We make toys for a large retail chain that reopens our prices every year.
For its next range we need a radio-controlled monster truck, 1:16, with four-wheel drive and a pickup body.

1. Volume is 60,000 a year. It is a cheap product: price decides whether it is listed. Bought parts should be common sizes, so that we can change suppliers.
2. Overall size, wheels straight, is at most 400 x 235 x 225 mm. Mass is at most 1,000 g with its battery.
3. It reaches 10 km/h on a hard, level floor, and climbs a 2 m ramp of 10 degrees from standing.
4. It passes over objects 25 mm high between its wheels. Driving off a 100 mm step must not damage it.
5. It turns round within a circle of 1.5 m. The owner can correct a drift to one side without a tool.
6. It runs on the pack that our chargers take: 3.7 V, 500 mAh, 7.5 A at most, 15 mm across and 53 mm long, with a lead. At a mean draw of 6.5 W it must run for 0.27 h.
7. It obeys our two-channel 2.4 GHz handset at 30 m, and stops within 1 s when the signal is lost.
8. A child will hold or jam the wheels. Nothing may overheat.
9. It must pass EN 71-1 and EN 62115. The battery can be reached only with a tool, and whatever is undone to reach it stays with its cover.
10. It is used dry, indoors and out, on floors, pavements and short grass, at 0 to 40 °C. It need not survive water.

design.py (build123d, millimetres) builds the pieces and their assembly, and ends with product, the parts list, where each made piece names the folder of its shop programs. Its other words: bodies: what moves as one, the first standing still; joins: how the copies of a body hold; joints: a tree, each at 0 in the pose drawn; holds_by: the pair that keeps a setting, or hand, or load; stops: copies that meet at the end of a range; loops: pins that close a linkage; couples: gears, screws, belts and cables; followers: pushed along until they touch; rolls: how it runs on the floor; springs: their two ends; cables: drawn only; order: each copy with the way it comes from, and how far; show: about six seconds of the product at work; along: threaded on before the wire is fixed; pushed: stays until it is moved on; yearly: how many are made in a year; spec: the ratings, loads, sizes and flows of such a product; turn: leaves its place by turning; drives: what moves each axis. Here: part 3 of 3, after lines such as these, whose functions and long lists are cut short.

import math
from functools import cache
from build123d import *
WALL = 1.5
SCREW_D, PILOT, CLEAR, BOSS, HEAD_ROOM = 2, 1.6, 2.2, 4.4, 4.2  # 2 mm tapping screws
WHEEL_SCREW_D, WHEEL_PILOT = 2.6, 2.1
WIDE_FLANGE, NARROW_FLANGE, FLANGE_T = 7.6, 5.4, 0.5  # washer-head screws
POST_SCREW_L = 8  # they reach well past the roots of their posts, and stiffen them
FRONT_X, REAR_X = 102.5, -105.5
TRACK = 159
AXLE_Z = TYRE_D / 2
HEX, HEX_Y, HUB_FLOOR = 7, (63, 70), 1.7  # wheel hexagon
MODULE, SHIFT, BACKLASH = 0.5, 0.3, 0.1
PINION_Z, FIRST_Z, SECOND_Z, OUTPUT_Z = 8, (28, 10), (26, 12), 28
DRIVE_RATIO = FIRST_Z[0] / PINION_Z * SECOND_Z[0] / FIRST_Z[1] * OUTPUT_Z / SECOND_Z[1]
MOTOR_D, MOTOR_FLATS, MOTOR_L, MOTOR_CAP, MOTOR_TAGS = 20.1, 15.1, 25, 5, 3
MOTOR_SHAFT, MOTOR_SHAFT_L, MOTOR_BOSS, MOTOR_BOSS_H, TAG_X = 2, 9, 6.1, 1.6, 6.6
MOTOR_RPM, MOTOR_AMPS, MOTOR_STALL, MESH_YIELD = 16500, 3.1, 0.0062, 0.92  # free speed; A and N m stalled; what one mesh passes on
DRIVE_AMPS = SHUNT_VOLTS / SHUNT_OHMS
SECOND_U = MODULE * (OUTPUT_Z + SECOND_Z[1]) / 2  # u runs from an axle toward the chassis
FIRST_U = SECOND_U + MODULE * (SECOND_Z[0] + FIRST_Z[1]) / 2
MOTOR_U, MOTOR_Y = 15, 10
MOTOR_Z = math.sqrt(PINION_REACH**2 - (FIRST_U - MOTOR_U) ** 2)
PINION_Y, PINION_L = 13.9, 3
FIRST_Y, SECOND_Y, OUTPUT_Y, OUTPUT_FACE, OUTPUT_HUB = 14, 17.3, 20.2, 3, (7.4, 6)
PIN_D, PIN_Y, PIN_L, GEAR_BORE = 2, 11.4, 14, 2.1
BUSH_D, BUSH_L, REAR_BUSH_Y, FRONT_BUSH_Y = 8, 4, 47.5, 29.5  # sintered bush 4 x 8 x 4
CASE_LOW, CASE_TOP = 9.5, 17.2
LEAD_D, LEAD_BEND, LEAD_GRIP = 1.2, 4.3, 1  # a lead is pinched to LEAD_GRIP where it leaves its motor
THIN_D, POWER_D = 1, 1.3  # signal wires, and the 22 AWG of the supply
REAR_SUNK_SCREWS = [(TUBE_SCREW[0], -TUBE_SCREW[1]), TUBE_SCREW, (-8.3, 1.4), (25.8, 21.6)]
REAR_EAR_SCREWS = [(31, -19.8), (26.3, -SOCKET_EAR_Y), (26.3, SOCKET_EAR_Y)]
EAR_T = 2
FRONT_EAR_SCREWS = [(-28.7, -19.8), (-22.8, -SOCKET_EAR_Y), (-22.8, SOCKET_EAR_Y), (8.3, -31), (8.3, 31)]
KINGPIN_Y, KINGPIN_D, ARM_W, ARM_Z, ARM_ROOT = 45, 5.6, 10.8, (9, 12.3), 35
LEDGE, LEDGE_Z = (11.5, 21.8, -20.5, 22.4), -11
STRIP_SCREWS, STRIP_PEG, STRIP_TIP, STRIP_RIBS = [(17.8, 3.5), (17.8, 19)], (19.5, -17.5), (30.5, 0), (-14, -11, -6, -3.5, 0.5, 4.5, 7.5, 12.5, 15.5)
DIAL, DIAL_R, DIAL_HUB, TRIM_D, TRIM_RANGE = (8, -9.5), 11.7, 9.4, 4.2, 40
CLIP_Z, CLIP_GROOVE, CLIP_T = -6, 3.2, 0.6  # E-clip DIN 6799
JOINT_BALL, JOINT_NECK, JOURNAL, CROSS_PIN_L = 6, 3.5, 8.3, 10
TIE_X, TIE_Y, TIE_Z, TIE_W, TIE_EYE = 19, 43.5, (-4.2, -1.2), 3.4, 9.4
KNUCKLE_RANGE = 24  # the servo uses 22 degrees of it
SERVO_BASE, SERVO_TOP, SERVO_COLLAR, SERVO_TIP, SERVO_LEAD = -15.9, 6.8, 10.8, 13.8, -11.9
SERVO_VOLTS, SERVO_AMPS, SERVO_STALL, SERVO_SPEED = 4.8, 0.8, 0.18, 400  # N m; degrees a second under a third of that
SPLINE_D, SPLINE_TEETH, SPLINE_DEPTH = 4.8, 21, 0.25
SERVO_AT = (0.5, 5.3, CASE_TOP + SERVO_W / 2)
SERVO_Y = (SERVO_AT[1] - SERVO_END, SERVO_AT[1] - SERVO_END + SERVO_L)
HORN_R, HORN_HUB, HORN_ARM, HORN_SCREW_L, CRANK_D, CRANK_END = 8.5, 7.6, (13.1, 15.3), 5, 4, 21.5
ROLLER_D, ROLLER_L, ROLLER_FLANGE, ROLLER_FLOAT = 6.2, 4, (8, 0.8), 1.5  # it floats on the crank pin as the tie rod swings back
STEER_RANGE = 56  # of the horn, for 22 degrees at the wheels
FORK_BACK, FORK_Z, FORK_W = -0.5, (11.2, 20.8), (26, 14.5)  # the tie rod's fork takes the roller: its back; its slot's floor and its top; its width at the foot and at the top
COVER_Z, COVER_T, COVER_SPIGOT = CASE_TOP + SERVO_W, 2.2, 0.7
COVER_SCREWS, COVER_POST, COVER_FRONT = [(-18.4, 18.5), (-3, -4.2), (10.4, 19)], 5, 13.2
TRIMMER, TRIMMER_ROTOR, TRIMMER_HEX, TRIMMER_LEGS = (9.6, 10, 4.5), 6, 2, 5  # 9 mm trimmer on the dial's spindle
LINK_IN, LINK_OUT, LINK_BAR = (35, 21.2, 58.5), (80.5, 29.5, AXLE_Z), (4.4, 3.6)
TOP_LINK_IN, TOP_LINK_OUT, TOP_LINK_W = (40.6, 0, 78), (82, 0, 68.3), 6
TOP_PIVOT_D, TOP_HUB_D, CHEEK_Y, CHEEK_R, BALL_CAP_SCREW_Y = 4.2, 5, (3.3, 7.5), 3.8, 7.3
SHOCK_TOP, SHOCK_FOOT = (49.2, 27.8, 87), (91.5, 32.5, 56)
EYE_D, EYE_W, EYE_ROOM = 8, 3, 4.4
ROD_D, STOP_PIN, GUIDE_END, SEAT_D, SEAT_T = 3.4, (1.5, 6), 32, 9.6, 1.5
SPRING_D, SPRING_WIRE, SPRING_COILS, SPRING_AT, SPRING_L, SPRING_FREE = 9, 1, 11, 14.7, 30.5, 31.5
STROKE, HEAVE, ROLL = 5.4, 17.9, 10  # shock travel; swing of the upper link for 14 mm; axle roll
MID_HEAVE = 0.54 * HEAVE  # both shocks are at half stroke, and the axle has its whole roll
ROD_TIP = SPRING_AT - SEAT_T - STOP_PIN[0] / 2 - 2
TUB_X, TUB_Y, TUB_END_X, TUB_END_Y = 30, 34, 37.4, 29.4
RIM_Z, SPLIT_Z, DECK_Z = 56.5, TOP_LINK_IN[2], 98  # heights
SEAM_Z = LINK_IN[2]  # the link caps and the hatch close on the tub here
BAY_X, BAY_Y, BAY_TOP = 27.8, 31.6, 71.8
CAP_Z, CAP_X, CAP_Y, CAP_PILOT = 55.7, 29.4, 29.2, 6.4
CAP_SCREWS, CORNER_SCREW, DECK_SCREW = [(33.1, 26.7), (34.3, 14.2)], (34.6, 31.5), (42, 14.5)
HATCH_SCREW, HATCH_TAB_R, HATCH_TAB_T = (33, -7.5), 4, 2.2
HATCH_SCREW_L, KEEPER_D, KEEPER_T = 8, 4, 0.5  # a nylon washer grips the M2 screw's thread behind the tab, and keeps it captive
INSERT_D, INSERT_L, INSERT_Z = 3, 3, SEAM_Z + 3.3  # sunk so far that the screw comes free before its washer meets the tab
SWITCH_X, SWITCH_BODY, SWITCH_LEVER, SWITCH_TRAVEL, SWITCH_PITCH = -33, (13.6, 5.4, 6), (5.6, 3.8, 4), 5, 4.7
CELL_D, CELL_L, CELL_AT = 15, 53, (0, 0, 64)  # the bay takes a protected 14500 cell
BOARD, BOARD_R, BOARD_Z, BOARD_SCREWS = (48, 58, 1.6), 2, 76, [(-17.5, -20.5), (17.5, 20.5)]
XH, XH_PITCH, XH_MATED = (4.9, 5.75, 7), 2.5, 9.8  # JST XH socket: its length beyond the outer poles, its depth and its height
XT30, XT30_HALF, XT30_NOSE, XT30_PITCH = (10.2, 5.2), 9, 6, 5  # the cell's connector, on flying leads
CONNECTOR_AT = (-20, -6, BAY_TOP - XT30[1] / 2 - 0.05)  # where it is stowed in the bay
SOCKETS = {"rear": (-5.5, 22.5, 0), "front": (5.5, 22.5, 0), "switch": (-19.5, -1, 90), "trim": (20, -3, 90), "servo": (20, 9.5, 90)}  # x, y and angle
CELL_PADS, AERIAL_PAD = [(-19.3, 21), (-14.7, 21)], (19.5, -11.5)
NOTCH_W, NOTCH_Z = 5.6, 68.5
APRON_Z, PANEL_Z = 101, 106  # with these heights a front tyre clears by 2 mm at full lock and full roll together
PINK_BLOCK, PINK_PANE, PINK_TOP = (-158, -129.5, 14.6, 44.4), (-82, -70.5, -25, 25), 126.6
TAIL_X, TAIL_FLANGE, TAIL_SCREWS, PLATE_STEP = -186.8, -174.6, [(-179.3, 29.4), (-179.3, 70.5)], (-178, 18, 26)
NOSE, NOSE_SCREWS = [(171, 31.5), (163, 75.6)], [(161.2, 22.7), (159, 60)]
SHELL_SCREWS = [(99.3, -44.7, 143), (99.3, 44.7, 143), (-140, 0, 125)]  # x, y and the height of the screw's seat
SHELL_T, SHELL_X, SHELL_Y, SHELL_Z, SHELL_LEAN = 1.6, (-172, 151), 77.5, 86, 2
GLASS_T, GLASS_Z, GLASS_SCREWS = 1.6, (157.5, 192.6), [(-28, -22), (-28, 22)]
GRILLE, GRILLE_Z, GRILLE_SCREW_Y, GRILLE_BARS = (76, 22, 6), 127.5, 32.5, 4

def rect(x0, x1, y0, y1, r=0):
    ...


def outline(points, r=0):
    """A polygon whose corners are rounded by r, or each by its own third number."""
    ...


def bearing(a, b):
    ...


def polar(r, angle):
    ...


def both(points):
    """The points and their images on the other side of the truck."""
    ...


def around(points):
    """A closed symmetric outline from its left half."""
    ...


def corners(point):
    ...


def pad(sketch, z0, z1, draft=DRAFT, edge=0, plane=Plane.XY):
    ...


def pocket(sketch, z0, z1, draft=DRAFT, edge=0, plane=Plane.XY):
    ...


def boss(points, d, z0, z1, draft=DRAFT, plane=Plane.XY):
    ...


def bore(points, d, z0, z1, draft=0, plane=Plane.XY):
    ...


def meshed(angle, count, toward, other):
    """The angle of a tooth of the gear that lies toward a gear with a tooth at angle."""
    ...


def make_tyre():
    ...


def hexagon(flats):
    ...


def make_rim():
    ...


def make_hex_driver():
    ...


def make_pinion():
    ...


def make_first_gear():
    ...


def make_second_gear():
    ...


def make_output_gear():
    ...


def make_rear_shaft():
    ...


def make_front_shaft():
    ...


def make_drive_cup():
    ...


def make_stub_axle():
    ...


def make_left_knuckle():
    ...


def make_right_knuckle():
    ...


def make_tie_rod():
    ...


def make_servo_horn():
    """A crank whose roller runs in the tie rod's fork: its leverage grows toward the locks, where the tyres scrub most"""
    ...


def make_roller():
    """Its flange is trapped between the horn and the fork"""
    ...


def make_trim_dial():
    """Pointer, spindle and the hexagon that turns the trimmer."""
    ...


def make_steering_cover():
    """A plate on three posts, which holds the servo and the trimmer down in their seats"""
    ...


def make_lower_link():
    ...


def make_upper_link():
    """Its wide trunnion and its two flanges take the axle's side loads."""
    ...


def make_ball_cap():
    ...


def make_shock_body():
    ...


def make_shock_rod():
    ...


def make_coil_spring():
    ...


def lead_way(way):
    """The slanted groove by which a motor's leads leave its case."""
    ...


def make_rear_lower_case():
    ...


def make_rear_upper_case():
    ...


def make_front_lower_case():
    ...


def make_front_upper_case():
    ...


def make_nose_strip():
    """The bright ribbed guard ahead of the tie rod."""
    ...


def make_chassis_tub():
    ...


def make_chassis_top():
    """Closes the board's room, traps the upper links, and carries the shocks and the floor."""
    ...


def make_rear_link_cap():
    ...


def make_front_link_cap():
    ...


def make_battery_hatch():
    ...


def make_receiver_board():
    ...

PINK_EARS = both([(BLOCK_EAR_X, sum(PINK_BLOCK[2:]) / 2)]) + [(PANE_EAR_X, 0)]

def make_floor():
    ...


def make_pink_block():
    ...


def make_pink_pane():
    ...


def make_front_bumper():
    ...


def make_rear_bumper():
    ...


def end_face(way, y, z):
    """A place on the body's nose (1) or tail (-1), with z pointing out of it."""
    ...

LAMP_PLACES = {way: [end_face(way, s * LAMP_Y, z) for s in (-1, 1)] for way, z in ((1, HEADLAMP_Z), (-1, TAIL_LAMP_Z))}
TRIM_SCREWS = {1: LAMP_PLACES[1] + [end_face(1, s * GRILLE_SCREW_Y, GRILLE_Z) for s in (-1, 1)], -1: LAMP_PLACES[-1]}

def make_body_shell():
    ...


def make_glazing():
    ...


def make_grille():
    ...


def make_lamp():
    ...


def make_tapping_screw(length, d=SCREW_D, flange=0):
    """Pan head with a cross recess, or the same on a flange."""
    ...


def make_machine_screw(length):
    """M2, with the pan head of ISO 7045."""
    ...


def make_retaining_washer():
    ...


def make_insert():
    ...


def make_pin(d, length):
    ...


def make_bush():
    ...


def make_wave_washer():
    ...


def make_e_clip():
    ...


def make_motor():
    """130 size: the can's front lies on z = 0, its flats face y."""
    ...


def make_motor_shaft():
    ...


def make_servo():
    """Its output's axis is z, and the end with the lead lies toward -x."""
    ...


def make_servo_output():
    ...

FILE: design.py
@cache
def make_trimmer():
    """It lies on z = 0, and its three legs point to -y."""
    w, d, h = TRIMMER
    with BuildPart() as trimmer:
        pad(rect(-w / 2, w / 2, -d / 2, d / 2, 1), 0, h, 0)
        bore([(0, 0)], TRIMMER_ROTOR + 0.05, 0, h)
        for x in (-TRIMMER_LEGS / 2, 0, TRIMMER_LEGS / 2):
            pad(rect(x - 0.4, x + 0.4, -d / 2, -d / 2 - 3), h - 1.65, h - 1.35, 0)
    return trimmer.part


@cache
def make_trimmer_rotor():
    with BuildPart() as rotor:
        boss([(0, 0)], TRIMMER_ROTOR, 0.1, TRIMMER[2], 0)
        pocket(hexagon(TRIMMER_HEX + 0.05), 0, TRIMMER[2], 0)
    return rotor.part


@cache
def make_cell():
    with BuildPart() as cell:
        Cylinder(CELL_D / 2, CELL_L)
        fillet(cell.edges().filter_by(GeomType.CIRCLE), 1)
    return cell.part


@cache
def make_switch():
    """Its lever's face lies on z = 0, and its three tags point up."""
    (length, w, h), run = SWITCH_BODY, (SWITCH_LEVER[0] + SWITCH_TRAVEL) / 2
    with BuildPart() as switch:
        pad(rect(-w / 2, w / 2, -length / 2, length / 2), 0, h, 0)
        pocket(rect(-SWITCH_LEVER[1] / 2 - 0.05, SWITCH_LEVER[1] / 2 + 0.05, -run, run), 0, 1.5, 0)
        for k in (-1, 0, 1):
            pad(rect(-0.2, 0.2, k * SWITCH_PITCH - 0.6, k * SWITCH_PITCH + 0.6), h, h + 3, 0)
    return switch.part


@cache
def make_switch_lever():
    length, w, h = SWITCH_LEVER
    with BuildPart() as lever:
        pad(rect(-w / 2, w / 2, -length / 2, length / 2), 1.45, -h, 0)
        for k in range(-2, 2):
            pocket(rect(-w, w, 1.1 * k + 0.35, 1.1 * k + 0.75), -h, 0.4 - h, 0)
    return lever.part


@cache
def make_socket(poles):
    w, d, h = XH[0] + (poles - 1) * XH_PITCH, *XH[1:]
    with BuildPart() as socket:
        pad(rect(-w / 2, w / 2, -d / 2, d / 2), 0, h, 0)
        pocket(rect(0.8 - w / 2, w / 2 - 0.8, 0.8 - d / 2, d / 2 - 0.8), 2, h, 0)
        pocket(rect(-1, 1, 0, d), 3, h, 0)  # keyway
    return socket.part


@cache
def make_plug(poles):
    w, d = XH[0] + (poles - 1) * XH_PITCH, XH[1]
    with BuildPart() as plug:
        pad(rect(0.78 - w / 2, w / 2 - 0.78, 0.78 - d / 2, d / 2 - 0.78), 2, XH_MATED, 0)
        pad(rect(-0.9, 0.9, 0, d / 2 - 0.1), 3.2, XH_MATED, 0)  # key
        pad(rect(-w / 2, w / 2, 0.78 - d / 2, d / 2 - 0.78), XH_MATED - 0.8, XH_MATED, 0)
    return plug.part


def xt30_outline(t):
    """Its two cut corners key it."""
    w, d = XT30[0] / 2 - t, XT30[1] / 2 - t
    return outline(around([(-w, d), (w - 1.2, d), (w, d - 1.2)]))


@cache
def make_cell_socket():
    with BuildPart() as socket:
        pad(xt30_outline(0), -XT30_HALF, 0, 0)
        pocket(xt30_outline(0.6), -XT30_NOSE, 0, 0)
    return socket.part


@cache
def make_cell_plug():
    with BuildPart() as plug:
        pad(xt30_outline(0), 0, XT30_HALF, 0)
        pad(xt30_outline(0.58), 0, 0.1 - XT30_NOSE, 0)
    return plug.part


# Places

AXLE = {"front": (FRONT_X, -1), "rear": (REAR_X, 1)}  # x, and the way toward the chassis
ENDS, SIDES = ("front", "rear"), {"left": 1, "right": -1}
CORNERS = [(end, side) for end in ENDS for side in SIDES]


def on(end, x=0, y=0, z=0):
    """A point given from the middle of an axle."""
    return [AXLE[end][0] + x, y, AXLE_Z + z]


def at_corner(point, end, side="left"):
    return [-AXLE[end][1] * point[0], SIDES[side] * point[1], point[2]]


def sideways(at, side=1, angle=0):
    """Lays a piece's z along y, with its x raised by angle."""
    x, z = polar(1, angle)
    return Plane(tuple(at), x_dir=(x, 0, z), z_dir=(0, side, 0)).location


def upright(at, angle=0):
    return Location(tuple(at), (0, 0, angle))


def from_below(at):
    return Location(tuple(at), (180, 0, 0))


def link_place(a, b):
    way = (Vector(b) - Vector(a)).normalized()
    return Plane(tuple(a), x_dir=way, z_dir=Vector(0, 0, 1) - way * way.Z).location


def shock_way(end, side):
    return (Vector(at_corner(SHOCK_FOOT, end, side)) - Vector(at_corner(SHOCK_TOP, end, side))).normalized()


def shock_point(end, side, along):
    return list(Vector(at_corner(SHOCK_TOP, end, side)) + shock_way(end, side) * along)


def shock_place(end, side, along=0):
    way = shock_way(end, side)
    return Plane(tuple(shock_point(end, side, along)), x_dir=Vector(0, 1, 0).cross(way), z_dir=way).location


def gear_angles(end):
    """How the second gear, the first gear and the pinion stand when a tooth of the output gear points along x."""
    way = AXLE[end][1]
    second = meshed(0, OUTPUT_Z, 90 - 90 * way, SECOND_Z[1])
    first = meshed(second, SECOND_Z[0], 90 - 90 * way, FIRST_Z[1])
    return second, first, meshed(first, FIRST_Z[0], bearing((way * FIRST_U, 0), (way * MOTOR_U, MOTOR_Z)), PINION_Z)


def in_case(end, u, y, z=0):
    return on(end, AXLE[end][1] * u, y, z)


MOTOR_PLACES = [sideways(in_case(end, MOTOR_U, MOTOR_Y, MOTOR_Z)) for end in ENDS]
SERVO_PLACE = Plane(tuple(on("front", *SERVO_AT)), x_dir=(0, 1, 0), z_dir=(1, 0, 0)).location
ROLLER_AT = on("front", TIE_X, SERVO_AT[1], SERVO_AT[2] - HORN_R)
BOARD_TOP = BOARD_Z + BOARD[2]
SOCKET_PLACES = {name: upright((x, y, BOARD_TOP), angle) for name, (x, y, angle) in SOCKETS.items()}
PAIR_PLACES = [place for name, place in SOCKET_PLACES.items() if name != "servo"]

# The short screws, by what they hold; each list has their places
SCREWS = {
    "front case": [from_below(on("front", x, y, -EAR_T)) for x, y in FRONT_EAR_SCREWS],
    "rear case": [from_below(on("rear", x, y, -EAR_T)) for x, y in REAR_SUNK_SCREWS + REAR_EAR_SCREWS],
    "nose strip": [from_below(on("front", x, y, LEDGE_Z)) for x, y in STRIP_SCREWS],
    "ball caps": [upright((x, y, TOP_LINK_OUT[2] + WALL)) for x, y in corners((TOP_LINK_OUT[0], BALL_CAP_SCREW_Y))],
    "board": [upright((x, y, BOARD_TOP)) for x, y in BOARD_SCREWS],
    "chassis": [from_below((x, y, SPLIT_Z - WALL)) for x, y in corners(CORNER_SCREW)],
    "floor": [from_below((x, y, DECK_Z - WALL)) for x, y in corners(DECK_SCREW)],
    "pink inserts": [upright((x, y, PINK_TOP + WALL)) for x, y in PINK_EARS],
    "bumpers": [from_below((x, y, APRON_Z)) for x, y in both(NOSE_SCREWS + TAIL_SCREWS)],
    "glazing": [from_below((x, y, GLASS_Z[1] - GLASS_T)) for x, y in GLASS_SCREWS],
    "nose": [p.offset(-SHELL_T).location * Rotation(180, 0, 0) for p in TRIM_SCREWS[1]],
    "tail": [p.offset(-SHELL_T).location * Rotation(180, 0, 0) for p in TRIM_SCREWS[-1]],
    "shell": [from_below(at) for at in SHELL_SCREWS],
    "steering cover": [upright(on("front", x, y, COVER_Z + COVER_T)) for x, y in COVER_SCREWS],
}

if __name__ == "__main__":
    assembly = Compound(children=[
        Location() * make_chassis_tub(),  # Chassis tub-1
        Location() * make_chassis_top(),  # Chassis top-1
        Location() * make_front_link_cap(),  # Front link cap-1
        Location() * make_rear_link_cap(),  # Rear link cap-1
        Location() * make_battery_hatch(),  # Battery hatch-1
        Location((0, 0, BOARD_Z)) * make_receiver_board(),  # Receiver board-1
        sideways(CELL_AT) * make_cell(),  # Cell-1
        Location((SWITCH_X, 0, SEAM_Z)) * make_switch(),  # Switch-1
        Location((SWITCH_X, -SWITCH_TRAVEL / 2, SEAM_Z)) * make_switch_lever(),  # Switch lever-1
        *[place * make_socket(2) for place in PAIR_PLACES],  # Socket
        *[place * make_plug(2) for place in PAIR_PLACES],  # Plug
        SOCKET_PLACES["servo"] * make_socket(3),  # Servo socket-1
        SOCKET_PLACES["servo"] * make_plug(3),  # Servo plug-1
        sideways(CONNECTOR_AT) * make_cell_socket(),  # Cell socket-1
        sideways(CONNECTOR_AT) * make_cell_plug(),  # Cell plug-1
        from_below((*HATCH_SCREW, INSERT_Z)) * make_insert(),  # Insert-1
        from_below((*HATCH_SCREW, SEAM_Z - HATCH_TAB_T)) * make_machine_screw(HATCH_SCREW_L),  # Hatch screw-1
        from_below((*HATCH_SCREW, INSERT_Z)) * make_retaining_washer(),  # Retaining washer-1
        Location() * make_floor(),  # Floor-1
        *[Location((0, y, 0)) * make_pink_block() for _, y in PINK_EARS[:2]],  # Pink block
        Location() * make_pink_pane(),  # Pink pane-1
        Location() * make_front_bumper(),  # Front bumper-1
        Location() * make_rear_bumper(),  # Rear bumper-1
        Location() * make_body_shell(),  # Body shell-1
        Location() * make_glazing(),  # Glazing-1
        end_face(1, 0, GRILLE_Z).location * make_grille(),  # Grille-1
        *[p.location * make_lamp() for p in LAMP_PLACES[1]],  # Headlamp
        *[p.location * make_lamp() for p in LAMP_PLACES[-1]],  # Tail lamp
        upright(on("front")) * make_front_lower_case(),  # Front lower case-1
        upright(on("front")) * make_front_upper_case(),  # Front upper case-1
        upright(on("rear")) * make_rear_lower_case(),  # Rear lower case-1
        upright(on("rear")) * make_rear_upper_case(),  # Rear upper case-1
        *[place * make_motor() for place in MOTOR_PLACES],  # Motor
        *[place * make_motor_shaft() for place in MOTOR_PLACES],  # Motor shaft
        *[sideways(in_case(end, MOTOR_U, PINION_Y + PINION_L, MOTOR_Z), -1, gear_angles(end)[2]) * make_pinion() for end in ENDS],  # Pinion
        *[sideways(in_case(end, FIRST_U, FIRST_Y), 1, gear_angles(end)[1]) * make_first_gear() for end in ENDS],  # First gear
        *[sideways(in_case(end, SECOND_U, SECOND_Y), 1, gear_angles(end)[0]) * make_second_gear() for end in ENDS],  # Second gear
        *[sideways(on(end, y=OUTPUT_Y)) * make_output_gear() for end in ENDS],  # Output gear
        *[sideways(in_case(end, u, PIN_Y)) * make_pin(PIN_D, PIN_L) for end in ENDS for u in (FIRST_U, SECOND_U)],  # Gear pin
        sideways(on("front")) * make_front_shaft(),  # Front shaft-1
        sideways(on("rear")) * make_rear_shaft(),  # Rear shaft-1
        *[sideways(on(end, y=s * y), s) * make_bush() for end, y in zip(ENDS, (FRONT_BUSH_Y, REAR_BUSH_Y)) for s in SIDES.values()],  # Bush
        *[sideways(on("rear"), s) * make_hex_driver() for s in SIDES.values()],  # Hex driver
        *[sideways(on("front"), s) * make_drive_cup() for s in SIDES.values()],  # Drive cup
        *[sideways(on("front", y=s * KINGPIN_Y), s) * make_stub_axle() for s in SIDES.values()],  # Stub axle
        *[upright(on("front", 0, s * KINGPIN_Y, -CROSS_PIN_L / 2)) * make_pin(PIN_D, CROSS_PIN_L) for s in SIDES.values()],  # Cross pin
        upright(on("front", y=KINGPIN_Y)) * make_left_knuckle(),  # Left knuckle-1
        upright(on("front", y=-KINGPIN_Y)) * make_right_knuckle(),  # Right knuckle-1
        upright(on("front", TIE_X)) * make_tie_rod(),  # Tie rod-1
        SERVO_PLACE * make_servo(),  # Servo-1
        SERVO_PLACE * make_servo_output(),  # Servo output-1
        SERVO_PLACE * make_servo_horn(),  # Servo horn-1
        SERVO_PLACE * Location((0, 0, HORN_ARM[1])) * make_machine_screw(HORN_SCREW_L),  # Horn screw-1
        SERVO_PLACE * Location((0, -HORN_R, TIE_X + FORK_BACK - 0.2 - SERVO_AT[0])) * make_roller(),  # Roller-1
        upright(on("front")) * make_steering_cover(),  # Steering cover-1
        upright(on("front", *DIAL, CASE_TOP)) * make_trimmer(),  # Trimmer-1
        upright(on("front", *DIAL, CASE_TOP)) * make_trimmer_rotor(),  # Trimmer rotor-1
        upright(on("front", *DIAL)) * make_trim_dial(),  # Trim dial-1
        upright(on("front", *DIAL, LEDGE_Z - 0.6)) * make_wave_washer(),  # Wave washer-1
        upright(on("front", *DIAL, CLIP_Z)) * make_e_clip(),  # E-clip-1
        upright(on("front")) * make_nose_strip(),  # Nose strip-1
        *[link_place(at_corner(LINK_IN, *c), at_corner(LINK_OUT, *c)) * make_lower_link() for c in CORNERS],  # Lower link
        *[link_place(at_corner(TOP_LINK_IN, end), at_corner(TOP_LINK_OUT, end)) * make_upper_link() for end in ENDS],  # Upper link
        *[upright(at_corner(TOP_LINK_OUT, end), 90 - 90 * AXLE[end][1]) * make_ball_cap() for end in ENDS],  # Ball cap
        *[shock_place(*c) * make_shock_body() for c in CORNERS],  # Shock body
        *[shock_place(*c) * make_shock_rod() for c in CORNERS],  # Shock rod
        *[shock_place(*c, SPRING_AT) * make_coil_spring() for c in CORNERS],  # Coil spring

        *[shock_place(*c, ROD_TIP + 2) * Location((0, STOP_PIN[1] / 2, 0), (90, 0, 0)) * make_pin(*STOP_PIN) for c in CORNERS],  # Stop pin
        *[sideways(on(end, y=SIDES[side] * TRACK / 2), SIDES[side]) * make_rim() for end, side in CORNERS],  # Rim
        *[sideways(on(end, y=SIDES[side] * TRACK / 2), 1, -90) * make_tyre() for end, side in CORNERS],  # Tyre
        *[sideways(on(end, y=SIDES[side] * (HEX_Y[1] + HUB_FLOOR)), SIDES[side]) * make_tapping_screw(8, WHEEL_SCREW_D) for end, side in CORNERS],  # Wheel screw
        *[place * make_tapping_screw(6) for places in SCREWS.values() for place in places],  # Screw
        *[from_below((x, y, CAP_Z)) * make_tapping_screw(8) for screw in CAP_SCREWS for x, y in corners(screw)],  # Cap screw
        *[sideways(at_corner((SHOCK_FOOT[0], SHOCK_FOOT[1] + EYE_ROOM / 2, SHOCK_FOOT[2]), *c), SIDES[c[1]]) * make_tapping_screw(POST_SCREW_L, flange=WIDE_FLANGE) for c in CORNERS],  # Washer screw
        *[from_below(on("front", TIE_X, s * TIE_Y, TIE_Z[0] - 0.2)) * make_tapping_screw(POST_SCREW_L, flange=WIDE_FLANGE) for s in SIDES.values()],  # Washer screw
        *[sideways(at_corner((SHOCK_TOP[0], SHOCK_TOP[1] + EYE_ROOM / 2, SHOCK_TOP[2]), *c), SIDES[c[1]]) * make_tapping_screw(POST_SCREW_L, flange=NARROW_FLANGE) for c in CORNERS],  # Collar screw
    ])


# What the product is made of, and how it moves

UP, DOWN, LEFT, RIGHT, AHEAD, BACK = [0, 0, 1], [0, 0, -1], [0, 1, 0], [0, -1, 0], [1, 0, 0], [-1, 0, 0]
BLACK, GREY, RED, PINK, WHITE = "#1b1b1d plastic", "#2e2f32 plastic", "#c8202a plastic", "#d9869b plastic", "white plastic"
ABS, POM, NYLON = "ABS", "acetal (POM)", "PA6"
MOULDED = {
    "Chassis tub": (ABS, GREY), "Chassis top": (ABS, BLACK), "Front link cap": (ABS, GREY), "Rear link cap": (ABS, GREY), "Battery hatch": (ABS, GREY),
    "Floor": (ABS, BLACK), "Pink block": ("PC", PINK), "Pink pane": ("PC", PINK), "Front bumper": (ABS, GREY), "Rear bumper": (ABS, "silver paint"),
    "Body shell": (ABS, RED), "Glazing": ("PC", "#20262c plastic"), "Grille": (ABS, "silver paint"), "Nose strip": (ABS, "silver paint"),
    "Front lower case": (ABS, GREY), "Front upper case": (ABS, GREY), "Rear lower case": (ABS, GREY), "Rear upper case": (ABS, GREY),
    "Steering cover": (ABS, BLACK), "Trim dial": (ABS, GREY), "Ball cap": (ABS, GREY),
    "First gear": (POM, WHITE), "Second gear": (NYLON, WHITE), "Output gear": (POM, WHITE), "Servo horn": (NYLON, BLACK), "Roller": (POM, WHITE),
    "Hex driver": (NYLON, BLACK), "Drive cup": (NYLON, BLACK), "Stub axle": (POM, BLACK), "Left knuckle": (NYLON, BLACK), "Right knuckle": (NYLON, BLACK), "Tie rod": (ABS, BLACK),
    "Lower link": (NYLON, GREY), "Upper link": (NYLON, GREY), "Shock body": (NYLON, BLACK), "Shock rod": (POM, BLACK),
    "Rim": (ABS, "#e0251f plastic"), "Tyre": ("rubber NR", "#3a3b3d rubber"),
}
MOTOR = f"small brushed DC motor 130, 3.7 V, {MOTOR_RPM} rpm, {MOTOR_AMPS} A stalled, with a knurled 2 mm shaft and 100 nF across its tags"
SERVO = f"micro servo 23 x 12 mm, 13 g, metal gears, {SERVO_STALL} N m and {SERVO_AMPS} A stalled at {SERVO_VOLTS} V, {SPLINE_TEETH}-tooth spline"
TRIM_POT = "carbon trimmer potentiometer 9 mm, 10k linear, rotor with a 2 mm hexagon through it"
SWITCH = "slide switch SPDT, 0.5 A, 5 mm travel, ribbed lever"


def made(name, material, finish):
    return {"folder": name.lower().replace(" ", "_"), "material": material, "finish": finish}


def washer_screw(flange):
    return {"bought": f"washer-head tapping screw {SCREW_D} x {POST_SCREW_L}, flange {flange}", "material": "steel", "finish": "nickel", "grams": 0.4, "threads": [{"male": True, "d": SCREW_D, "pitch": -0.9, "from": [0, 0, 0], "to": [0, 0, -POST_SCREW_L]}]}


def knurled_pin(d, length, grams):
    return {"bought": f"steel pin {d} x {length}, knurled to {d + 0.2:g} on its middle third", "material": "steel", "finish": "steel", "grams": grams}


def screws(what):
    first = sum(len(SCREWS[k]) for k in list(SCREWS)[:list(SCREWS).index(what)])
    return [f"Screw-{first + k + 1}" for k in range(len(SCREWS[what]))]


def copies(name, *numbers):
    return [f"{name}-{k}" for k in numbers]


def put(what, way=None, travel=30):
    return {"put": [what] if isinstance(what, str) else what, **({"from": list(way), "travel": travel} if way else {})}


def hinge(name, on_body, at, axis, **more):
    return {"name": name, "type": "hinge", "on": on_body, "moves": name, "at": list(at), "axis": axis, **more}


def drive_joints(end):
    axle = f"{end} axle"
    return [hinge(f"{end} drive", axle, on(end), LEFT),
            hinge(f"{end} second gear", axle, in_case(end, SECOND_U, SECOND_Y), LEFT),
            hinge(f"{end} first gear", axle, in_case(end, FIRST_U, FIRST_Y), LEFT),
            hinge(f"{end} rotor", axle, in_case(end, MOTOR_U, MOTOR_Y, MOTOR_Z), LEFT)]


def drive_couples(end, k):
    return [{"follows": f"{end} second gear", "drive": f"{end} drive", "ratio": -OUTPUT_Z / SECOND_Z[1], "between": [f"Second gear-{k}", f"Output gear-{k}"]},
            {"follows": f"{end} first gear", "drive": f"{end} second gear", "ratio": -SECOND_Z[0] / FIRST_Z[1], "between": [f"First gear-{k}", f"Second gear-{k}"]},
            {"follows": f"{end} rotor", "drive": f"{end} first gear", "ratio": -FIRST_Z[0] / PINION_Z, "between": [f"Pinion-{k}", f"First gear-{k}"]}]


def ball_range(end, tilt, lean):
    """What the linkage lets a ball do: it tilts both ways as the axle rolls, and leans one way as the axle rises."""
    return {"tilt": [-tilt, tilt], "lean": sorted((0, -AXLE[end][1] * lean))}


def axle_joints(end):
    k = 2 * ENDS.index(end) + 1
    heave = {"name": f"{end} heave", "type": "hinge", "on": "frame", "moves": f"{end} upper link", "at": at_corner(TOP_LINK_IN, end), "axis": [0, AXLE[end][1], 0], "range": [0, HEAVE], "holds_by": [f"Coil spring-{k}", f"Shock rod-{k}"]}
    roll = {"name": f"{end} roll", "type": "ball", "on": f"{end} upper link", "moves": f"{end} axle", "at": at_corner(TOP_LINK_OUT, end), "axis": AHEAD,
            "range": {**ball_range(end, 3, -17), "turn": [-ROLL, ROLL]}, "after": {f"{end} heave": MID_HEAVE}, "lifted": True}
    return [heave, roll]


def corner_joints(end, side):
    name = f"{end} {side}"
    link = list((Vector(at_corner(LINK_OUT, end, side)) - Vector(at_corner(LINK_IN, end, side))).normalized())
    return [{"name": f"{name} link", "type": "ball", "on": "frame", "moves": f"{name} link", "at": at_corner(LINK_IN, end, side), "axis": link, "range": ball_range(end, 6, 17)},
            {"name": f"{name} shock", "type": "ball", "on": "frame", "moves": f"{name} shock", "at": at_corner(SHOCK_TOP, end, side), "axis": list(shock_way(end, side)), "range": ball_range(end, 4, 15)},  # a waisted eye on a post
            {"name": f"{name} rod", "type": "slide", "on": f"{name} shock", "moves": f"{name} rod", "at": shock_point(end, side, SPRING_AT), "axis": list(-shock_way(end, side)), "range": [0, STROKE]}]


def drive_groups(end, k):
    ends = copies("Drive cup" if end == "front" else "Hex driver", 1, 2)
    return [{"group": f"{end} motor", "steps": [put([f"Motor-{k}", f"Motor shaft-{k}"]), put(f"Pinion-{k}", LEFT, 10)]},
            {"group": f"{end} shaft", "steps": [put(f"{end.title()} shaft-1"), put(f"Output gear-{k}", LEFT, 50), put(f"Bush-{2 * k - 1}", LEFT, 20), put(f"Bush-{2 * k}", RIGHT, 20), put(ends[0], LEFT, 15), put(ends[1], RIGHT, 15)]},
            *[{"group": f"{end} {name} gear", "steps": [put(f"{name.title()} gear-{k}"), put(f"Gear pin-{2 * k - 1 + n}", LEFT, 20)]} for n, name in enumerate(("first", "second"))],
            {"group": f"{end} gear pair", "steps": [put(f"@{end} first gear"), put(f"@{end} second gear", [-AXLE[end][1], 0, 0], 10)]}]


def gear_train(end, shaft):
    """Into the upturned upper case go the motor and the shaft; then two grippers, with one gear each, roll the pair into mesh round the output gear's pitch point."""
    way = AXLE[end][1]
    roll = {"at": in_case(end, MODULE * OUTPUT_Z / 2, 0), "axis": [0, way, 0], "angle": 17}
    return [put(f"@{end} motor", DOWN), put(shaft, DOWN), {"put": [f"@{end} gear pair"], "turn": roll, "path": [[1.3 * way, 0, -0.25], [0, 0, -30]]}]


def lead(colour, *stops, d=LEAD_D):
    """A wire through stops of body, point and direction; without a direction it heads from the stop before to the next."""
    ways = [Vector(stop[2]) if len(stop) > 2 else Vector(stops[k + 1][1]) - Vector(stops[k - 1][1]) for k, stop in enumerate(stops)]
    return {"d": d, "finish": f"{colour} plastic", "through": [[stop[0], list(stop[1]), list(way.normalized())] for stop, way in zip(stops, ways)]}


def to_plug(name, source, along):
    """Up over the board from source, and down into the pole that lies so far along a plug."""
    x, y, angle = SOCKETS[name]
    end = Vector(x, y, BOARD_TOP + XH_MATED) + Vector(polar(along, angle))
    way = Vector(end.X - source[0], end.Y - source[1]).normalized()
    return [("frame", (*source, end.Z - 2), UP), ("frame", end + Vector(0, 0, LEAD_BEND) - way * LEAD_BEND, way), ("frame", end, DOWN)]


def through_notch(way, lane, layer=0):
    """Through the notch in the tub's end, and up past the board's edge."""
    return [("frame", (-way * TUB_END_X, lane, NOTCH_Z + 2.5 + 1.5 * layer), (way, -0.03 * lane, 0.6)), ("frame", (-way * (31 + 1.3 * layer), lane, 76.5 + layer))]


def drive_lead(end, pole):
    """Both motors lie with their marked plus tag (pole 1) toward the nose; its lead goes to the fused pole of the socket."""
    axle, way, y = f"{end} axle", AXLE[end][1], MOTOR_Y - MOTOR_L - MOTOR_TAGS
    inboard = way * pole  # 1 for the tag that lies toward the chassis
    a, b = (Vector(on(end, *p, -LEAD_GRIP / 2)) for p in lead_way(way))
    along = (b - a).normalized()
    aside = Vector(0, 0, way).cross(along) * 0.65 * inboard
    tag, lane = in_case(end, MOTOR_U + inboard * TAG_X, y, MOTOR_Z), -1.35 - 0.65 * pole
    inside = [(axle, tag, (-way, -0.5, 0.4)), (axle, in_case(end, MOTOR_U, -22, 4), DOWN)] if inboard > 0 else [(axle, tag, (0.2 * way, -0.6, -1)), (axle, in_case(end, 13, -22, 0.5))]
    return lead("black", *inside, (axle, a + aside, along), (axle, b + aside, along), (axle, (-way * 58, 8 - way - 0.7 * pole, 51), (way, 0, 0.7)),
                *through_notch(way, lane), *to_plug(end, (-way * 29, lane + 1), way * pole * XH_PITCH / 2))


def to_chassis(lane, layer):
    """From over the upper link's ball, down behind the front case, and in a slack loop to the tub."""
    return [("front axle", on("front", -27, 7 + lane, 29 + layer)), ("front axle", on("front", -32 - layer, 9 + lane, 17), (-0.4, 0, -1)), ("frame", (57, 3.2 + lane, 58 + 1.5 * layer), BACK), *through_notch(-1, lane, layer)]


def servo_lead(core):
    """Signal, plus and minus, side by side in a flat lead."""
    x, y, z = SERVO_AT[0] + SERVO_LEAD + core * THIN_D, SERVO_Y[0], SERVO_AT[2]
    return lead("black", ("front axle", on("front", x, y, z), RIGHT), ("front axle", on("front", x, y - 5, z + 5), UP), ("front axle", on("front", x - 6, y + core, z + 10.5), (-1, 0.8, 0)),
                *to_chassis(core * THIN_D, 1), *to_plug("servo", (30.5, core * THIN_D + 1), core * XH_PITCH), d=THIN_D)


def trim_lead(pole):
    """From the wiper and one end of the trimmer."""
    x, y, z = DIAL[0] - (1 + pole) * TRIMMER_LEGS / 4, DIAL[1] - TRIMMER[1] / 2 - 3, CASE_TOP + TRIMMER[2] - 1.5
    lane = 1.35 + 0.65 * pole
    return lead("black", ("front axle", on("front", x, y, z), RIGHT), ("front axle", on("front", x - 5, y - 4.4 + 0.6 * pole, z), BACK), ("front axle", on("front", -15, -15 + 0.6 * pole, z + 6)), ("front axle", on("front", -23, -5 + 0.6 * pole, 31)),
                *to_chassis(lane, 0), *to_plug("trim", (29, lane), pole * XH_PITCH / 2), d=THIN_D)


def cell_lead(pole):
    """The cell's own lead; it is long enough to lay the cell beside the bay."""
    (x, y, z), low = CONNECTOR_AT, CELL_AT[2] - 2.5 + 0.7 * pole
    x -= pole * XT30_PITCH / 2
    return lead("red" if pole > 0 else "black", ("frame", (2, CELL_L / 2, low), (-0.4, 1, 0)), ("frame", (-3, BAY_Y - 1, low), BACK), ("frame", (-18, BAY_Y - 2, low - 1), BACK), ("frame", (-25, 22, low), RIGHT),
                ("frame", (x, y + XT30_HALF + 3, z), RIGHT), ("frame", (x, y + XT30_HALF, z), RIGHT), d=POWER_D)


def supply_lead(pole):
    """The board's lead, looped in the bay, so that the connector lifts out and is parted with both hands."""
    (x, y, z), (pad_x, pad_y) = CONNECTOR_AT, CELL_PADS[pole < 0]
    x, lane, end = x - pole * XT30_PITCH / 2, -12.5 - 0.8 * pole, y - XT30_HALF
    return lead("red" if pole > 0 else "black", ("frame", (pad_x, pad_y, BOARD_Z), DOWN), ("frame", (pad_x, pad_y, BAY_TOP - 2), DOWN), ("frame", (lane, 11, 59), RIGHT), ("frame", (lane, end - 3, 59), RIGHT),
                ("frame", ((x + lane) / 2, end - 9, (z + 58) / 2), (x - lane, 0, z - 59)), ("frame", (x, end - 4, z - 0.9), (0, 1, 0.5)), ("frame", (x, end, z), LEFT), d=POWER_D)


def switch_lead(k):
    y = SOCKETS["switch"][1] + (k - 0.5) * XH_PITCH
    return lead("red", ("frame", (SWITCH_X, k * SWITCH_PITCH, SEAM_Z + SWITCH_BODY[2] + 3), UP), *to_plug("switch", (SWITCH_X + 4, y + 4), (k - 0.5) * XH_PITCH), d=THIN_D)


PLUGS, BOARD_SOCKETS = ([*copies(name, 1, 2, 3, 4), f"Servo {name.lower()}-1"] for name in ("Plug", "Socket"))
WHEEL_PEAK = round(MOTOR_STALL * DRIVE_AMPS / MOTOR_AMPS * DRIVE_RATIO * MESH_YIELD**3, 3)  # at the bridge's current limit
WHEEL_SPEED = round(0.88 * MOTOR_RPM / DRIVE_RATIO * 6)  # degrees a second under load: 12 km/h

product = {
    "name": "RC monster truck 4WD, 1:16",
    "yearly": 60000,
    "pieces": {
        **{name: made(name, *look) for name, look in MOULDED.items()},
        "Headlamp": made("Lamp", "PC", "clear"),
        "Tail lamp": made("Lamp", "PC", "#8c0f16 plastic"),
        "Pinion": made("Pinion", "brass C360", "brass"),
        "Front shaft": made("Front shaft", "cold-heading steel C10C", "zinc steel"),
        "Rear shaft": made("Rear shaft", "cold-heading steel C10C", "zinc steel"),
        "Coil spring": made("Coil spring", "stainless steel 304", "stainless steel"),
        "Receiver board": made("Receiver board", "FR4", "green"),
        "Motor": {"bought": MOTOR, "material": "steel", "finish": "zinc steel", "grams": 16},
        "Motor shaft": {"bought": MOTOR, "material": "steel", "finish": "steel", "grams": 0.9},
        "Servo": {"bought": SERVO, "material": "pa6, glass-filled", "finish": BLACK, "grams": 12.7},
        "Servo output": {"bought": SERVO, "material": "brass", "finish": "brass", "grams": 0.7, "threads": [{"male": False, "d": SCREW_D, "pitch": 0.4, "from": [0, 0, SERVO_TIP], "to": [0, 0, SERVO_COLLAR - 1.4]}]},
        "Trimmer": {"bought": TRIM_POT, "material": "PA6", "finish": BLACK, "grams": 0.5},
        "Trimmer rotor": {"bought": TRIM_POT, "material": "pom", "finish": WHITE, "grams": 0.1},
        "Cell": {"bought": "lithium-ion cell pack 14500, 3.7 V 500 mAh, 15 C (7.5 A), with lead, and a protection board that reads its thermistor", "material": "steel", "finish": "blue plastic", "grams": 19},
        "Switch": {"bought": SWITCH, "material": "steel", "finish": "zinc steel", "grams": 1.4},
        "Switch lever": {"bought": SWITCH, "material": "pom", "finish": BLACK, "grams": 0.2},
        "Socket": {"bought": "JST XH board socket B2B-XH-A, 2 poles", "material": "PA6", "finish": WHITE, "grams": 0.3},
        "Plug": {"bought": "JST XH plug XHP-2, 2 poles", "material": "PA6", "finish": WHITE, "grams": 0.2},
        "Servo socket": {"bought": "JST XH board socket B3B-XH-A, 3 poles", "material": "PA6", "finish": WHITE, "grams": 0.4},
        "Servo plug": {"bought": "JST XH plug XHP-3, 3 poles", "material": "PA6", "finish": WHITE, "grams": 0.3},
        "Cell socket": {"bought": "battery connector XT30U-M, 2 poles, 15 A, 1000 matings", "material": "PA6", "finish": "yellow plastic", "grams": 0.7},
        "Cell plug": {"bought": "battery connector XT30U-F, 2 poles, 15 A, 1000 matings", "material": "PA6", "finish": "yellow plastic", "grams": 0.9},
        "Bush": {"bought": "sintered bronze bush 4 x 8 x 4", "material": "sintered bronze SINT-A50, oil-soaked", "finish": "bronze, brass-coloured", "grams": 1.0},
        "Gear pin": {"bought": f"ISO2338 {PIN_D}x{PIN_L}"},
        "Cross pin": knurled_pin(PIN_D, CROSS_PIN_L, 0.24),
        "Stop pin": knurled_pin(*STOP_PIN, 0.08),
        "Wave washer": {"bought": "light wave spring washer 4.3 x 9 x 0.15, 1.1 high when free, 12 N at 0.5", "material": "spring steel", "finish": "steel", "grams": 0.06},
        "E-clip": {"bought": f"DIN6799 {CLIP_GROOVE}"},
        "Screw": {"bought": "TAPPING 2x6", "finish": "nickel"},
        "Cap screw": {"bought": "TAPPING 2x8", "finish": "nickel"},
        "Horn screw": {"bought": f"ISO7045 M2x{HORN_SCREW_L}"},
        "Hatch screw": {"bought": f"ISO7045 M2x{HATCH_SCREW_L}", "finish": "nickel"},
        "Retaining washer": {"bought": f"screw-retaining washer for M2, {KEEPER_D} x {KEEPER_T}, with lips that grip the thread", "material": "PA6", "finish": WHITE, "grams": 0.01,
                             "threads": [{"male": False, "d": SCREW_D, "pitch": 0.4, "from": [0, 0, 0], "to": [0, 0, KEEPER_T]}]},
        "Insert": {"bought": f"INSERT M2x{INSERT_L}"},
        "Wheel screw": {"bought": "TAPPING 2.6x8"},
        "Washer screw": washer_screw(WIDE_FLANGE),
        "Collar screw": washer_screw(NARROW_FLANGE),
    },
    "bodies": {
        "frame": ["Chassis tub-1"],
        "front axle": ["Front lower case-1", "Front upper case-1", "Nose strip-1", "Steering cover-1", "Servo-1", "Trimmer-1", "Ball cap-1", "Wave washer-1", "Motor-1", *copies("Gear pin", 1, 2), *copies("Bush", 1, 2),
                       *screws("steering cover"), *copies("Washer screw", 1, 2), *screws("front case"), *screws("nose strip"), *screws("ball caps")[:2]],
        "rear axle": ["Rear lower case-1", "Rear upper case-1", "Ball cap-2", "Motor-2", *copies("Gear pin", 3, 4), *copies("Bush", 3, 4), *copies("Washer screw", 3, 4), *screws("rear case"), *screws("ball caps")[2:]],
        "front drive": ["Front shaft-1", "Output gear-1", *copies("Drive cup", 1, 2)],
        "rear drive": ["Rear shaft-1", "Output gear-2", *copies("Hex driver", 1, 2), *copies("Rim", 3, 4), *copies("Tyre", 3, 4), *copies("Wheel screw", 3, 4)],
        **{f"{end} {name}": [f"{piece}-{k}" for piece in pieces] for k, end in enumerate(ENDS, 1)
           for name, pieces in (("second gear", ["Second gear"]), ("first gear", ["First gear"]), ("rotor", ["Motor shaft", "Pinion"]), ("upper link", ["Upper link"]))},
        **{f"{end} {side} {name}": [f"{piece}-{k}" for piece in pieces] for k, (end, side) in enumerate(CORNERS, 1)
           for name, pieces in (("link", ["Lower link"]), ("shock", ["Shock body", "Coil spring"]), ("rod", ["Shock rod", "Stop pin"]))},
        **{f"{side} knuckle": [f"{side.title()} knuckle-1", f"Washer screw-{k + 4}"] for k, side in enumerate(SIDES, 1)},
        **{f"{side} wheel": [f"{piece}-{k}" for piece in ("Stub axle", "Cross pin", "Rim", "Tyre", "Wheel screw")] for k, side in enumerate(SIDES, 1)},
        "tie rod": ["Tie rod-1"],
        "steering": ["Servo output-1", "Servo horn-1", "Horn screw-1"],
        "roller": ["Roller-1"],
        "trim": ["Trim dial-1", "E-clip-1", "Trimmer rotor-1"],
        "switch": ["Switch lever-1"],
    },
    "joins": [
        *[[f"Pinion-{k}", f"Motor shaft-{k}", "press"] for k in (1, 2)],
        *[[a, b, "press"] for a, b in (("Output gear-1", "Front shaft-1"), ("Output gear-2", "Rear shaft-1"))],
        *[[f"{a}-{k}", b, "press"] for a, b in (("Drive cup", "Front shaft-1"), ("Hex driver", "Rear shaft-1")) for k in (1, 2)],
        *[[f"Cross pin-{k}", f"Stub axle-{k}", "press"] for k in (1, 2)],
        *[[f"Stop pin-{k}", f"Shock rod-{k}", "press"] for k in (1, 2, 3, 4)],
        *[[plug, socket, "press"] for plug, socket in (*zip(PLUGS, BOARD_SOCKETS), ("Cell plug-1", "Cell socket-1"))],  # held by their contacts and detents, and pulled by hand
        ["Insert-1", "Chassis tub-1", "press"],  # set hot
        *[[f"Tyre-{k}", f"Rim-{k}", "snap"] for k in (1, 2, 3, 4)],  # the stretched beads drop into the rim's grooves, and drive by their grip
        *[[socket, "Receiver board-1", "solder"] for socket in BOARD_SOCKETS],
        ["Battery hatch-1", "Front link cap-1", "snap"],
    ],
    "joints": [
        *[joint for end in ENDS for joint in axle_joints(end) + drive_joints(end)],
        *[joint for corner in CORNERS for joint in corner_joints(*corner)],
        hinge("steering", "front axle", on("front", SERVO_AT[0] + SERVO_COLLAR, *SERVO_AT[1:]), AHEAD, range=[-STEER_RANGE, STEER_RANGE]),
        {"name": "roller", "type": "slide", "on": "steering", "moves": "roller", "at": ROLLER_AT, "axis": BACK, "range": [0, ROLLER_FLOAT]},  # it also turns freely
        *[hinge(f"{side} knuckle", "front axle", on("front", y=s * KINGPIN_Y), UP, range=[-KNUCKLE_RANGE, KNUCKLE_RANGE]) for side, s in SIDES.items()],
        *[hinge(f"{side} wheel", f"{side} knuckle", on("front", y=s * (KINGPIN_Y + 12)), LEFT) for side, s in SIDES.items()],
        hinge("tie rod", "left knuckle", on("front", TIE_X, TIE_Y, sum(TIE_Z) / 2), UP, range=[-KNUCKLE_RANGE, KNUCKLE_RANGE]),
        hinge("trim", "front axle", on("front", *DIAL, LEDGE_Z), UP, range=[-TRIM_RANGE, TRIM_RANGE], holds_by=["Wave washer-1", "Trim dial-1"]),
        {"name": "switch", "type": "slide", "on": "frame", "moves": "switch", "at": [SWITCH_X, 0, SEAM_Z], "axis": LEFT, "range": [0, SWITCH_TRAVEL], "holds_by": ["Switch lever-1", "Switch-1"]},
    ],
    "stops": [
        *[{"joint": f"{end} {side} rod", "at": at, "between": [f"{piece}-{k}", f"Shock body-{k}"]} for k, (end, side) in enumerate(CORNERS, 1) for at, piece in ((0, "Stop pin"), (STROKE, "Shock rod"))],
        *[{"joint": f"{end} {name}", "at": at, "between": [f"Shock rod-{k}", f"Shock body-{k}"]} for k, (end, side) in enumerate(CORNERS, 1) for name, at in (("heave", HEAVE), ("roll.turn", SIDES[side] * ROLL))],
        *[{"joint": "trim", "at": s * TRIM_RANGE, "between": ["Trim dial-1", "Front lower case-1"]} for s in (-1, 1)],
    ],
    "loops": [
        *[{"between": [f"{end} {side} {name}", f"{end} axle"], "type": "ball", "at": at_corner(at, end, side), "axis": LEFT} for end, side in CORNERS for name, at in (("link", LINK_OUT), ("rod", SHOCK_FOOT))],
        {"between": ["tie rod", "right knuckle"], "at": on("front", TIE_X, -TIE_Y, sum(TIE_Z) / 2), "axis": UP},
        {"between": ["tie rod", "roller"], "type": "slot", "along": UP, "at": ROLLER_AT, "axis": AHEAD},
    ],
    "couples": [couple for k, end in enumerate(ENDS, 1) for couple in drive_couples(end, k)],
    # Each cup and its cross pin are a universal joint that drives both ways
    "followers": [{"joint": f"{side} wheel", "between": [f"Cross pin-{k}", f"Drive cup-{k}"], "pushed": True} for k, side in enumerate(SIDES, 1)],
    "springs": [
        *[{"copy": f"Coil spring-{k}", "from": [f"{end} {side} shock", shock_point(end, side, SPRING_AT)], "to": [f"{end} {side} rod", shock_point(end, side, SPRING_AT + SPRING_L)]} for k, (end, side) in enumerate(CORNERS, 1)],
    ],
    "drives": [
        *[{"joint": f"{end} drive", "by": [f"Motor-{k}", f"Motor shaft-{k}"], "rated": round(WHEEL_PEAK / 4, 3), "peak": WHEEL_PEAK, "speed": WHEEL_SPEED} for k, end in enumerate(ENDS, 1)],
        {"joint": "steering", "by": ["Servo-1", "Servo output-1"], "rated": round(SERVO_STALL / 3, 3), "peak": SERVO_STALL, "speed": SERVO_SPEED},
    ],
    # Cell rail, 3.7 V: the cell (7.5 A) feeds J1 through its 15 A connector and 22 AWG. It gives 1.9 A on average, and 6.2 A with both drives at their limit and the servo stalled.
    # Motor rail, 3.7 V: transistor Q1 (35 A) switches it. The slide switch, on J6, only pulls Q1's gate, and cuts all drives.
    # Servo rail, 4.8 V, 0.8 A: step-up converter U6. Logic rail, 3.0 V, 25 mA: regulator U1, for the radio chip, with its 31 mm aerial, and for the controller.
    # Drive motors: rear U4, F1 and J2, front U5, F2 and J3 (plugs of 3 A). Each 3 A bridge has dead time and a thermal cut-off, and chops at 2.4 A, also in starting and reversing.
    # The motors' plus tags are on J2.2 and J3.1. Going forward, both turn clockwise, seen from their pinions, and both axles turn the same way.
    # A stalled motor draws less than its bridge's limit. The controller reads both shunts and saves it; a resettable fuse (holds 1.1 A, trips at 2.2 A) in each motor's lead backs this up.
    # Steering: the servo, on J4, holds the angle that its own potentiometer reads, and so centres the wheels. The trimmer, on J7, shifts the middle by 3 degrees each way.
    # There is no brake or wheel encoder. The aerial is the last wire, and its end is open.
    # The controller's program is no part of this design. It must stop the drives after 0.5 s without a signal, and keep the servo within its range.
    # It must also stop them once either shunt has read over 1.3 A for 10 s, until the throttle is let go.
    "cables": [
        *[drive_lead(end, pole) for end in ENDS for pole in (-1, 1)],
        *[wire(pole) for wire in (trim_lead, cell_lead, supply_lead) for pole in (-1, 1)],
        *[servo_lead(core) for core in (-1, 0, 1)],
        switch_lead(0), switch_lead(1),
        lead("white", ("frame", (*AERIAL_PAD, BOARD_TOP), UP), ("frame", (AERIAL_PAD[0] - 8, AERIAL_PAD[1], BOARD_TOP + 10), BACK), ("frame", (AERIAL_PAD[0] - 25, AERIAL_PAD[1], BOARD_TOP + 10), BACK), d=0.8),
    ],
    "rolls": {"along": AHEAD, "wheels": [["left wheel", "Tyre-1"], ["right wheel", "Tyre-2"], ["rear drive", "Tyre-3"], ["rear drive", "Tyre-4"]], "driven_by": "left wheel"},  # all four wheels drive
    "order": [
        *[step for k, end in enumerate(ENDS, 1) for step in drive_groups(end, k)],
        {"group": "servo", "steps": [put(["Servo-1", "Servo output-1"]), put("Servo horn-1", AHEAD, 10), put("Horn screw-1", AHEAD, 10), put("Roller-1", AHEAD, 10)]},
        {"group": "cell connector", "steps": [put("Cell socket-1"), put("Cell plug-1", LEFT, 10)]},
        *[{"group": f"{side} stub", "steps": [put(f"Stub axle-{k}"), put(f"Cross pin-{k}", UP, 12)]} for k, side in enumerate(SIDES, 1)],
        # Two grippers carry this group by its knuckles, with the shaft between the balls of the stubs
        {"group": "front corners", "steps": [put("@front shaft"), *[step for side, s in SIDES.items() for step in (put(f"@{side} stub", [0, s, 0], 12), put(f"{side.title()} knuckle-1", [0, s, 0], 35))]]},
        {"group": "front pan", "steps": [put("Front lower case-1"), put("Wave washer-1", DOWN, 5), put("Trim dial-1", DOWN, 40), {"put": ["E-clip-1"], "path": [[-5, 0, 0], [0, 0, 30]]}, put("Nose strip-1", UP), put(screws("nose strip"), DOWN, 10)]},
        {"group": "front axle", "steps": [
            put("Front upper case-1"), *gear_train("front", "@front corners"), put("Tie rod-1", DOWN, 40), put(copies("Washer screw", 5, 6), DOWN, 15),
            put(copies("Lower link", 1, 2), DOWN), put("@front pan", DOWN, 45), put(screws("front case"), DOWN, 15),
            put("@servo", UP), put(["Trimmer-1", "Trimmer rotor-1"], UP), put("Steering cover-1", UP), put(screws("steering cover"), UP, 15)]},
        {"group": "rear axle", "steps": [put("Rear upper case-1"), *gear_train("rear", "@rear shaft"), put(copies("Lower link", 3, 4), DOWN), put("Rear lower case-1", DOWN), put(screws("rear case"), DOWN, 20)]},
        *[{"group": f"shock {k}", "steps": [put(f"Shock body-{k}"), put(f"Coil spring-{k}", shock_way(*c), 25), put(f"Shock rod-{k}", shock_way(*c), 40), put(f"Stop pin-{k}", shock_place(*c).y_axis.direction, 10)]} for k, c in enumerate(CORNERS, 1)],
        *[{"group": f"wheel {k}", "steps": [put(f"Rim-{k}"), put(f"Tyre-{k}", LEFT, 60)]} for k in (1, 2, 3, 4)],
        {"group": "board", "steps": [put("Receiver board-1"), put(BOARD_SOCKETS, UP, 10)]},
        {"group": "cab", "steps": [
            put("Body shell-1"), put("Glazing-1", DOWN, 110), put(screws("glazing"), DOWN, 110),
            put(["Grille-1", *copies("Headlamp", 1, 2)], AHEAD, 15), put(screws("nose"), -end_face(1, 0, 0).z_dir, 15), put(copies("Tail lamp", 1, 2), BACK, 15), put(screws("tail"), -end_face(-1, 0, 0).z_dir, 15)]},
        {"group": "body", "steps": [
            put("Floor-1"), put([*copies("Pink block", 1, 2), "Pink pane-1"], UP, 50), put(screws("pink inserts"), UP, 15),
            put(["Front bumper-1", "Rear bumper-1"], UP), put(screws("bumpers"), DOWN, 15), put("@cab", UP, 70), put(screws("shell"), DOWN, 60)]},
        put("Chassis tub-1"), put("Insert-1", DOWN, 10), put("@board", UP), put(screws("board"), UP, 15), put(["Switch-1", "Switch lever-1"], DOWN, 15),
        put("@front axle", DOWN), put("Front link cap-1", DOWN), put("@rear axle", DOWN), put("Rear link cap-1", DOWN), put(copies("Cap screw", *range(1, 9)), DOWN, 15),
        put(copies("Upper link", 1, 2), UP), put(copies("Ball cap", 1, 2), UP), put(screws("ball caps"), UP, 15),
        put(PLUGS, UP, 15), put("Chassis top-1", UP), put(screws("chassis"), DOWN),
        *[step for s, ks in ((LEFT, (1, 3)), (RIGHT, (2, 4))) for step in (put([f"@shock {ks[0]}"], s, 10), put([f"@shock {ks[1]}"], s, 10), put(copies("Washer screw", *ks) + copies("Collar screw", *ks), s, 10))],
        put("@body", UP, 40), put(screws("floor"), DOWN, 45),
        *[step for k, (_, side) in enumerate(CORNERS, 1) for step in (put(f"@wheel {k}", [0, SIDES[side], 0]), put(f"Wheel screw-{k}", [0, SIDES[side], 0], 45))],
        put("Cell-1", DOWN), put("@cell connector", DOWN), put("Retaining washer-1", DOWN, 10),
        {"put": ["Battery hatch-1"], "turn": {"at": [-CAP_X - 1.8, 0, SEAM_Z], "axis": LEFT, "angle": 11}, "path": [[3, 0, -0.6], [0, 0, -20]]}, put("Hatch screw-1", DOWN, 15),
    ],
    "show": [
        {"move": {"switch": SWITCH_TRAVEL}, "seconds": 0.4},
        {"move": {"front drive": 360, "rear drive": 360}, "seconds": 1.5},
        {"move": {"steering": STEER_RANGE}, "seconds": 0.3},
        {"move": {"steering": -STEER_RANGE}, "seconds": 0.6},
        {"move": {"steering": 0}, "seconds": 0.3},
        {"move": {"front heave": HEAVE, "rear heave": HEAVE}, "seconds": 0.7},
        {"move": {"front heave": MID_HEAVE, "rear heave": MID_HEAVE}, "seconds": 0.3},
        *[{"move": {"front heave": MID_HEAVE, "rear heave": MID_HEAVE, "front roll.turn": roll, "rear roll.turn": -roll, "steering": steer}, "seconds": 0.4}
          for roll, steer in ((ROLL, STEER_RANGE), (ROLL, -STEER_RANGE), (0, 0))],
        {"move": {"front heave": 0, "rear heave": 0}, "seconds": 0.3},
        {"move": {"front drive": 0, "rear drive": 0}, "seconds": 1.5},
    ],
    "spec": {"size": [360, 210, 200], "grams": 850, "volts": 3.7, "watts": 6.5, "run_hours": 0.27},
}
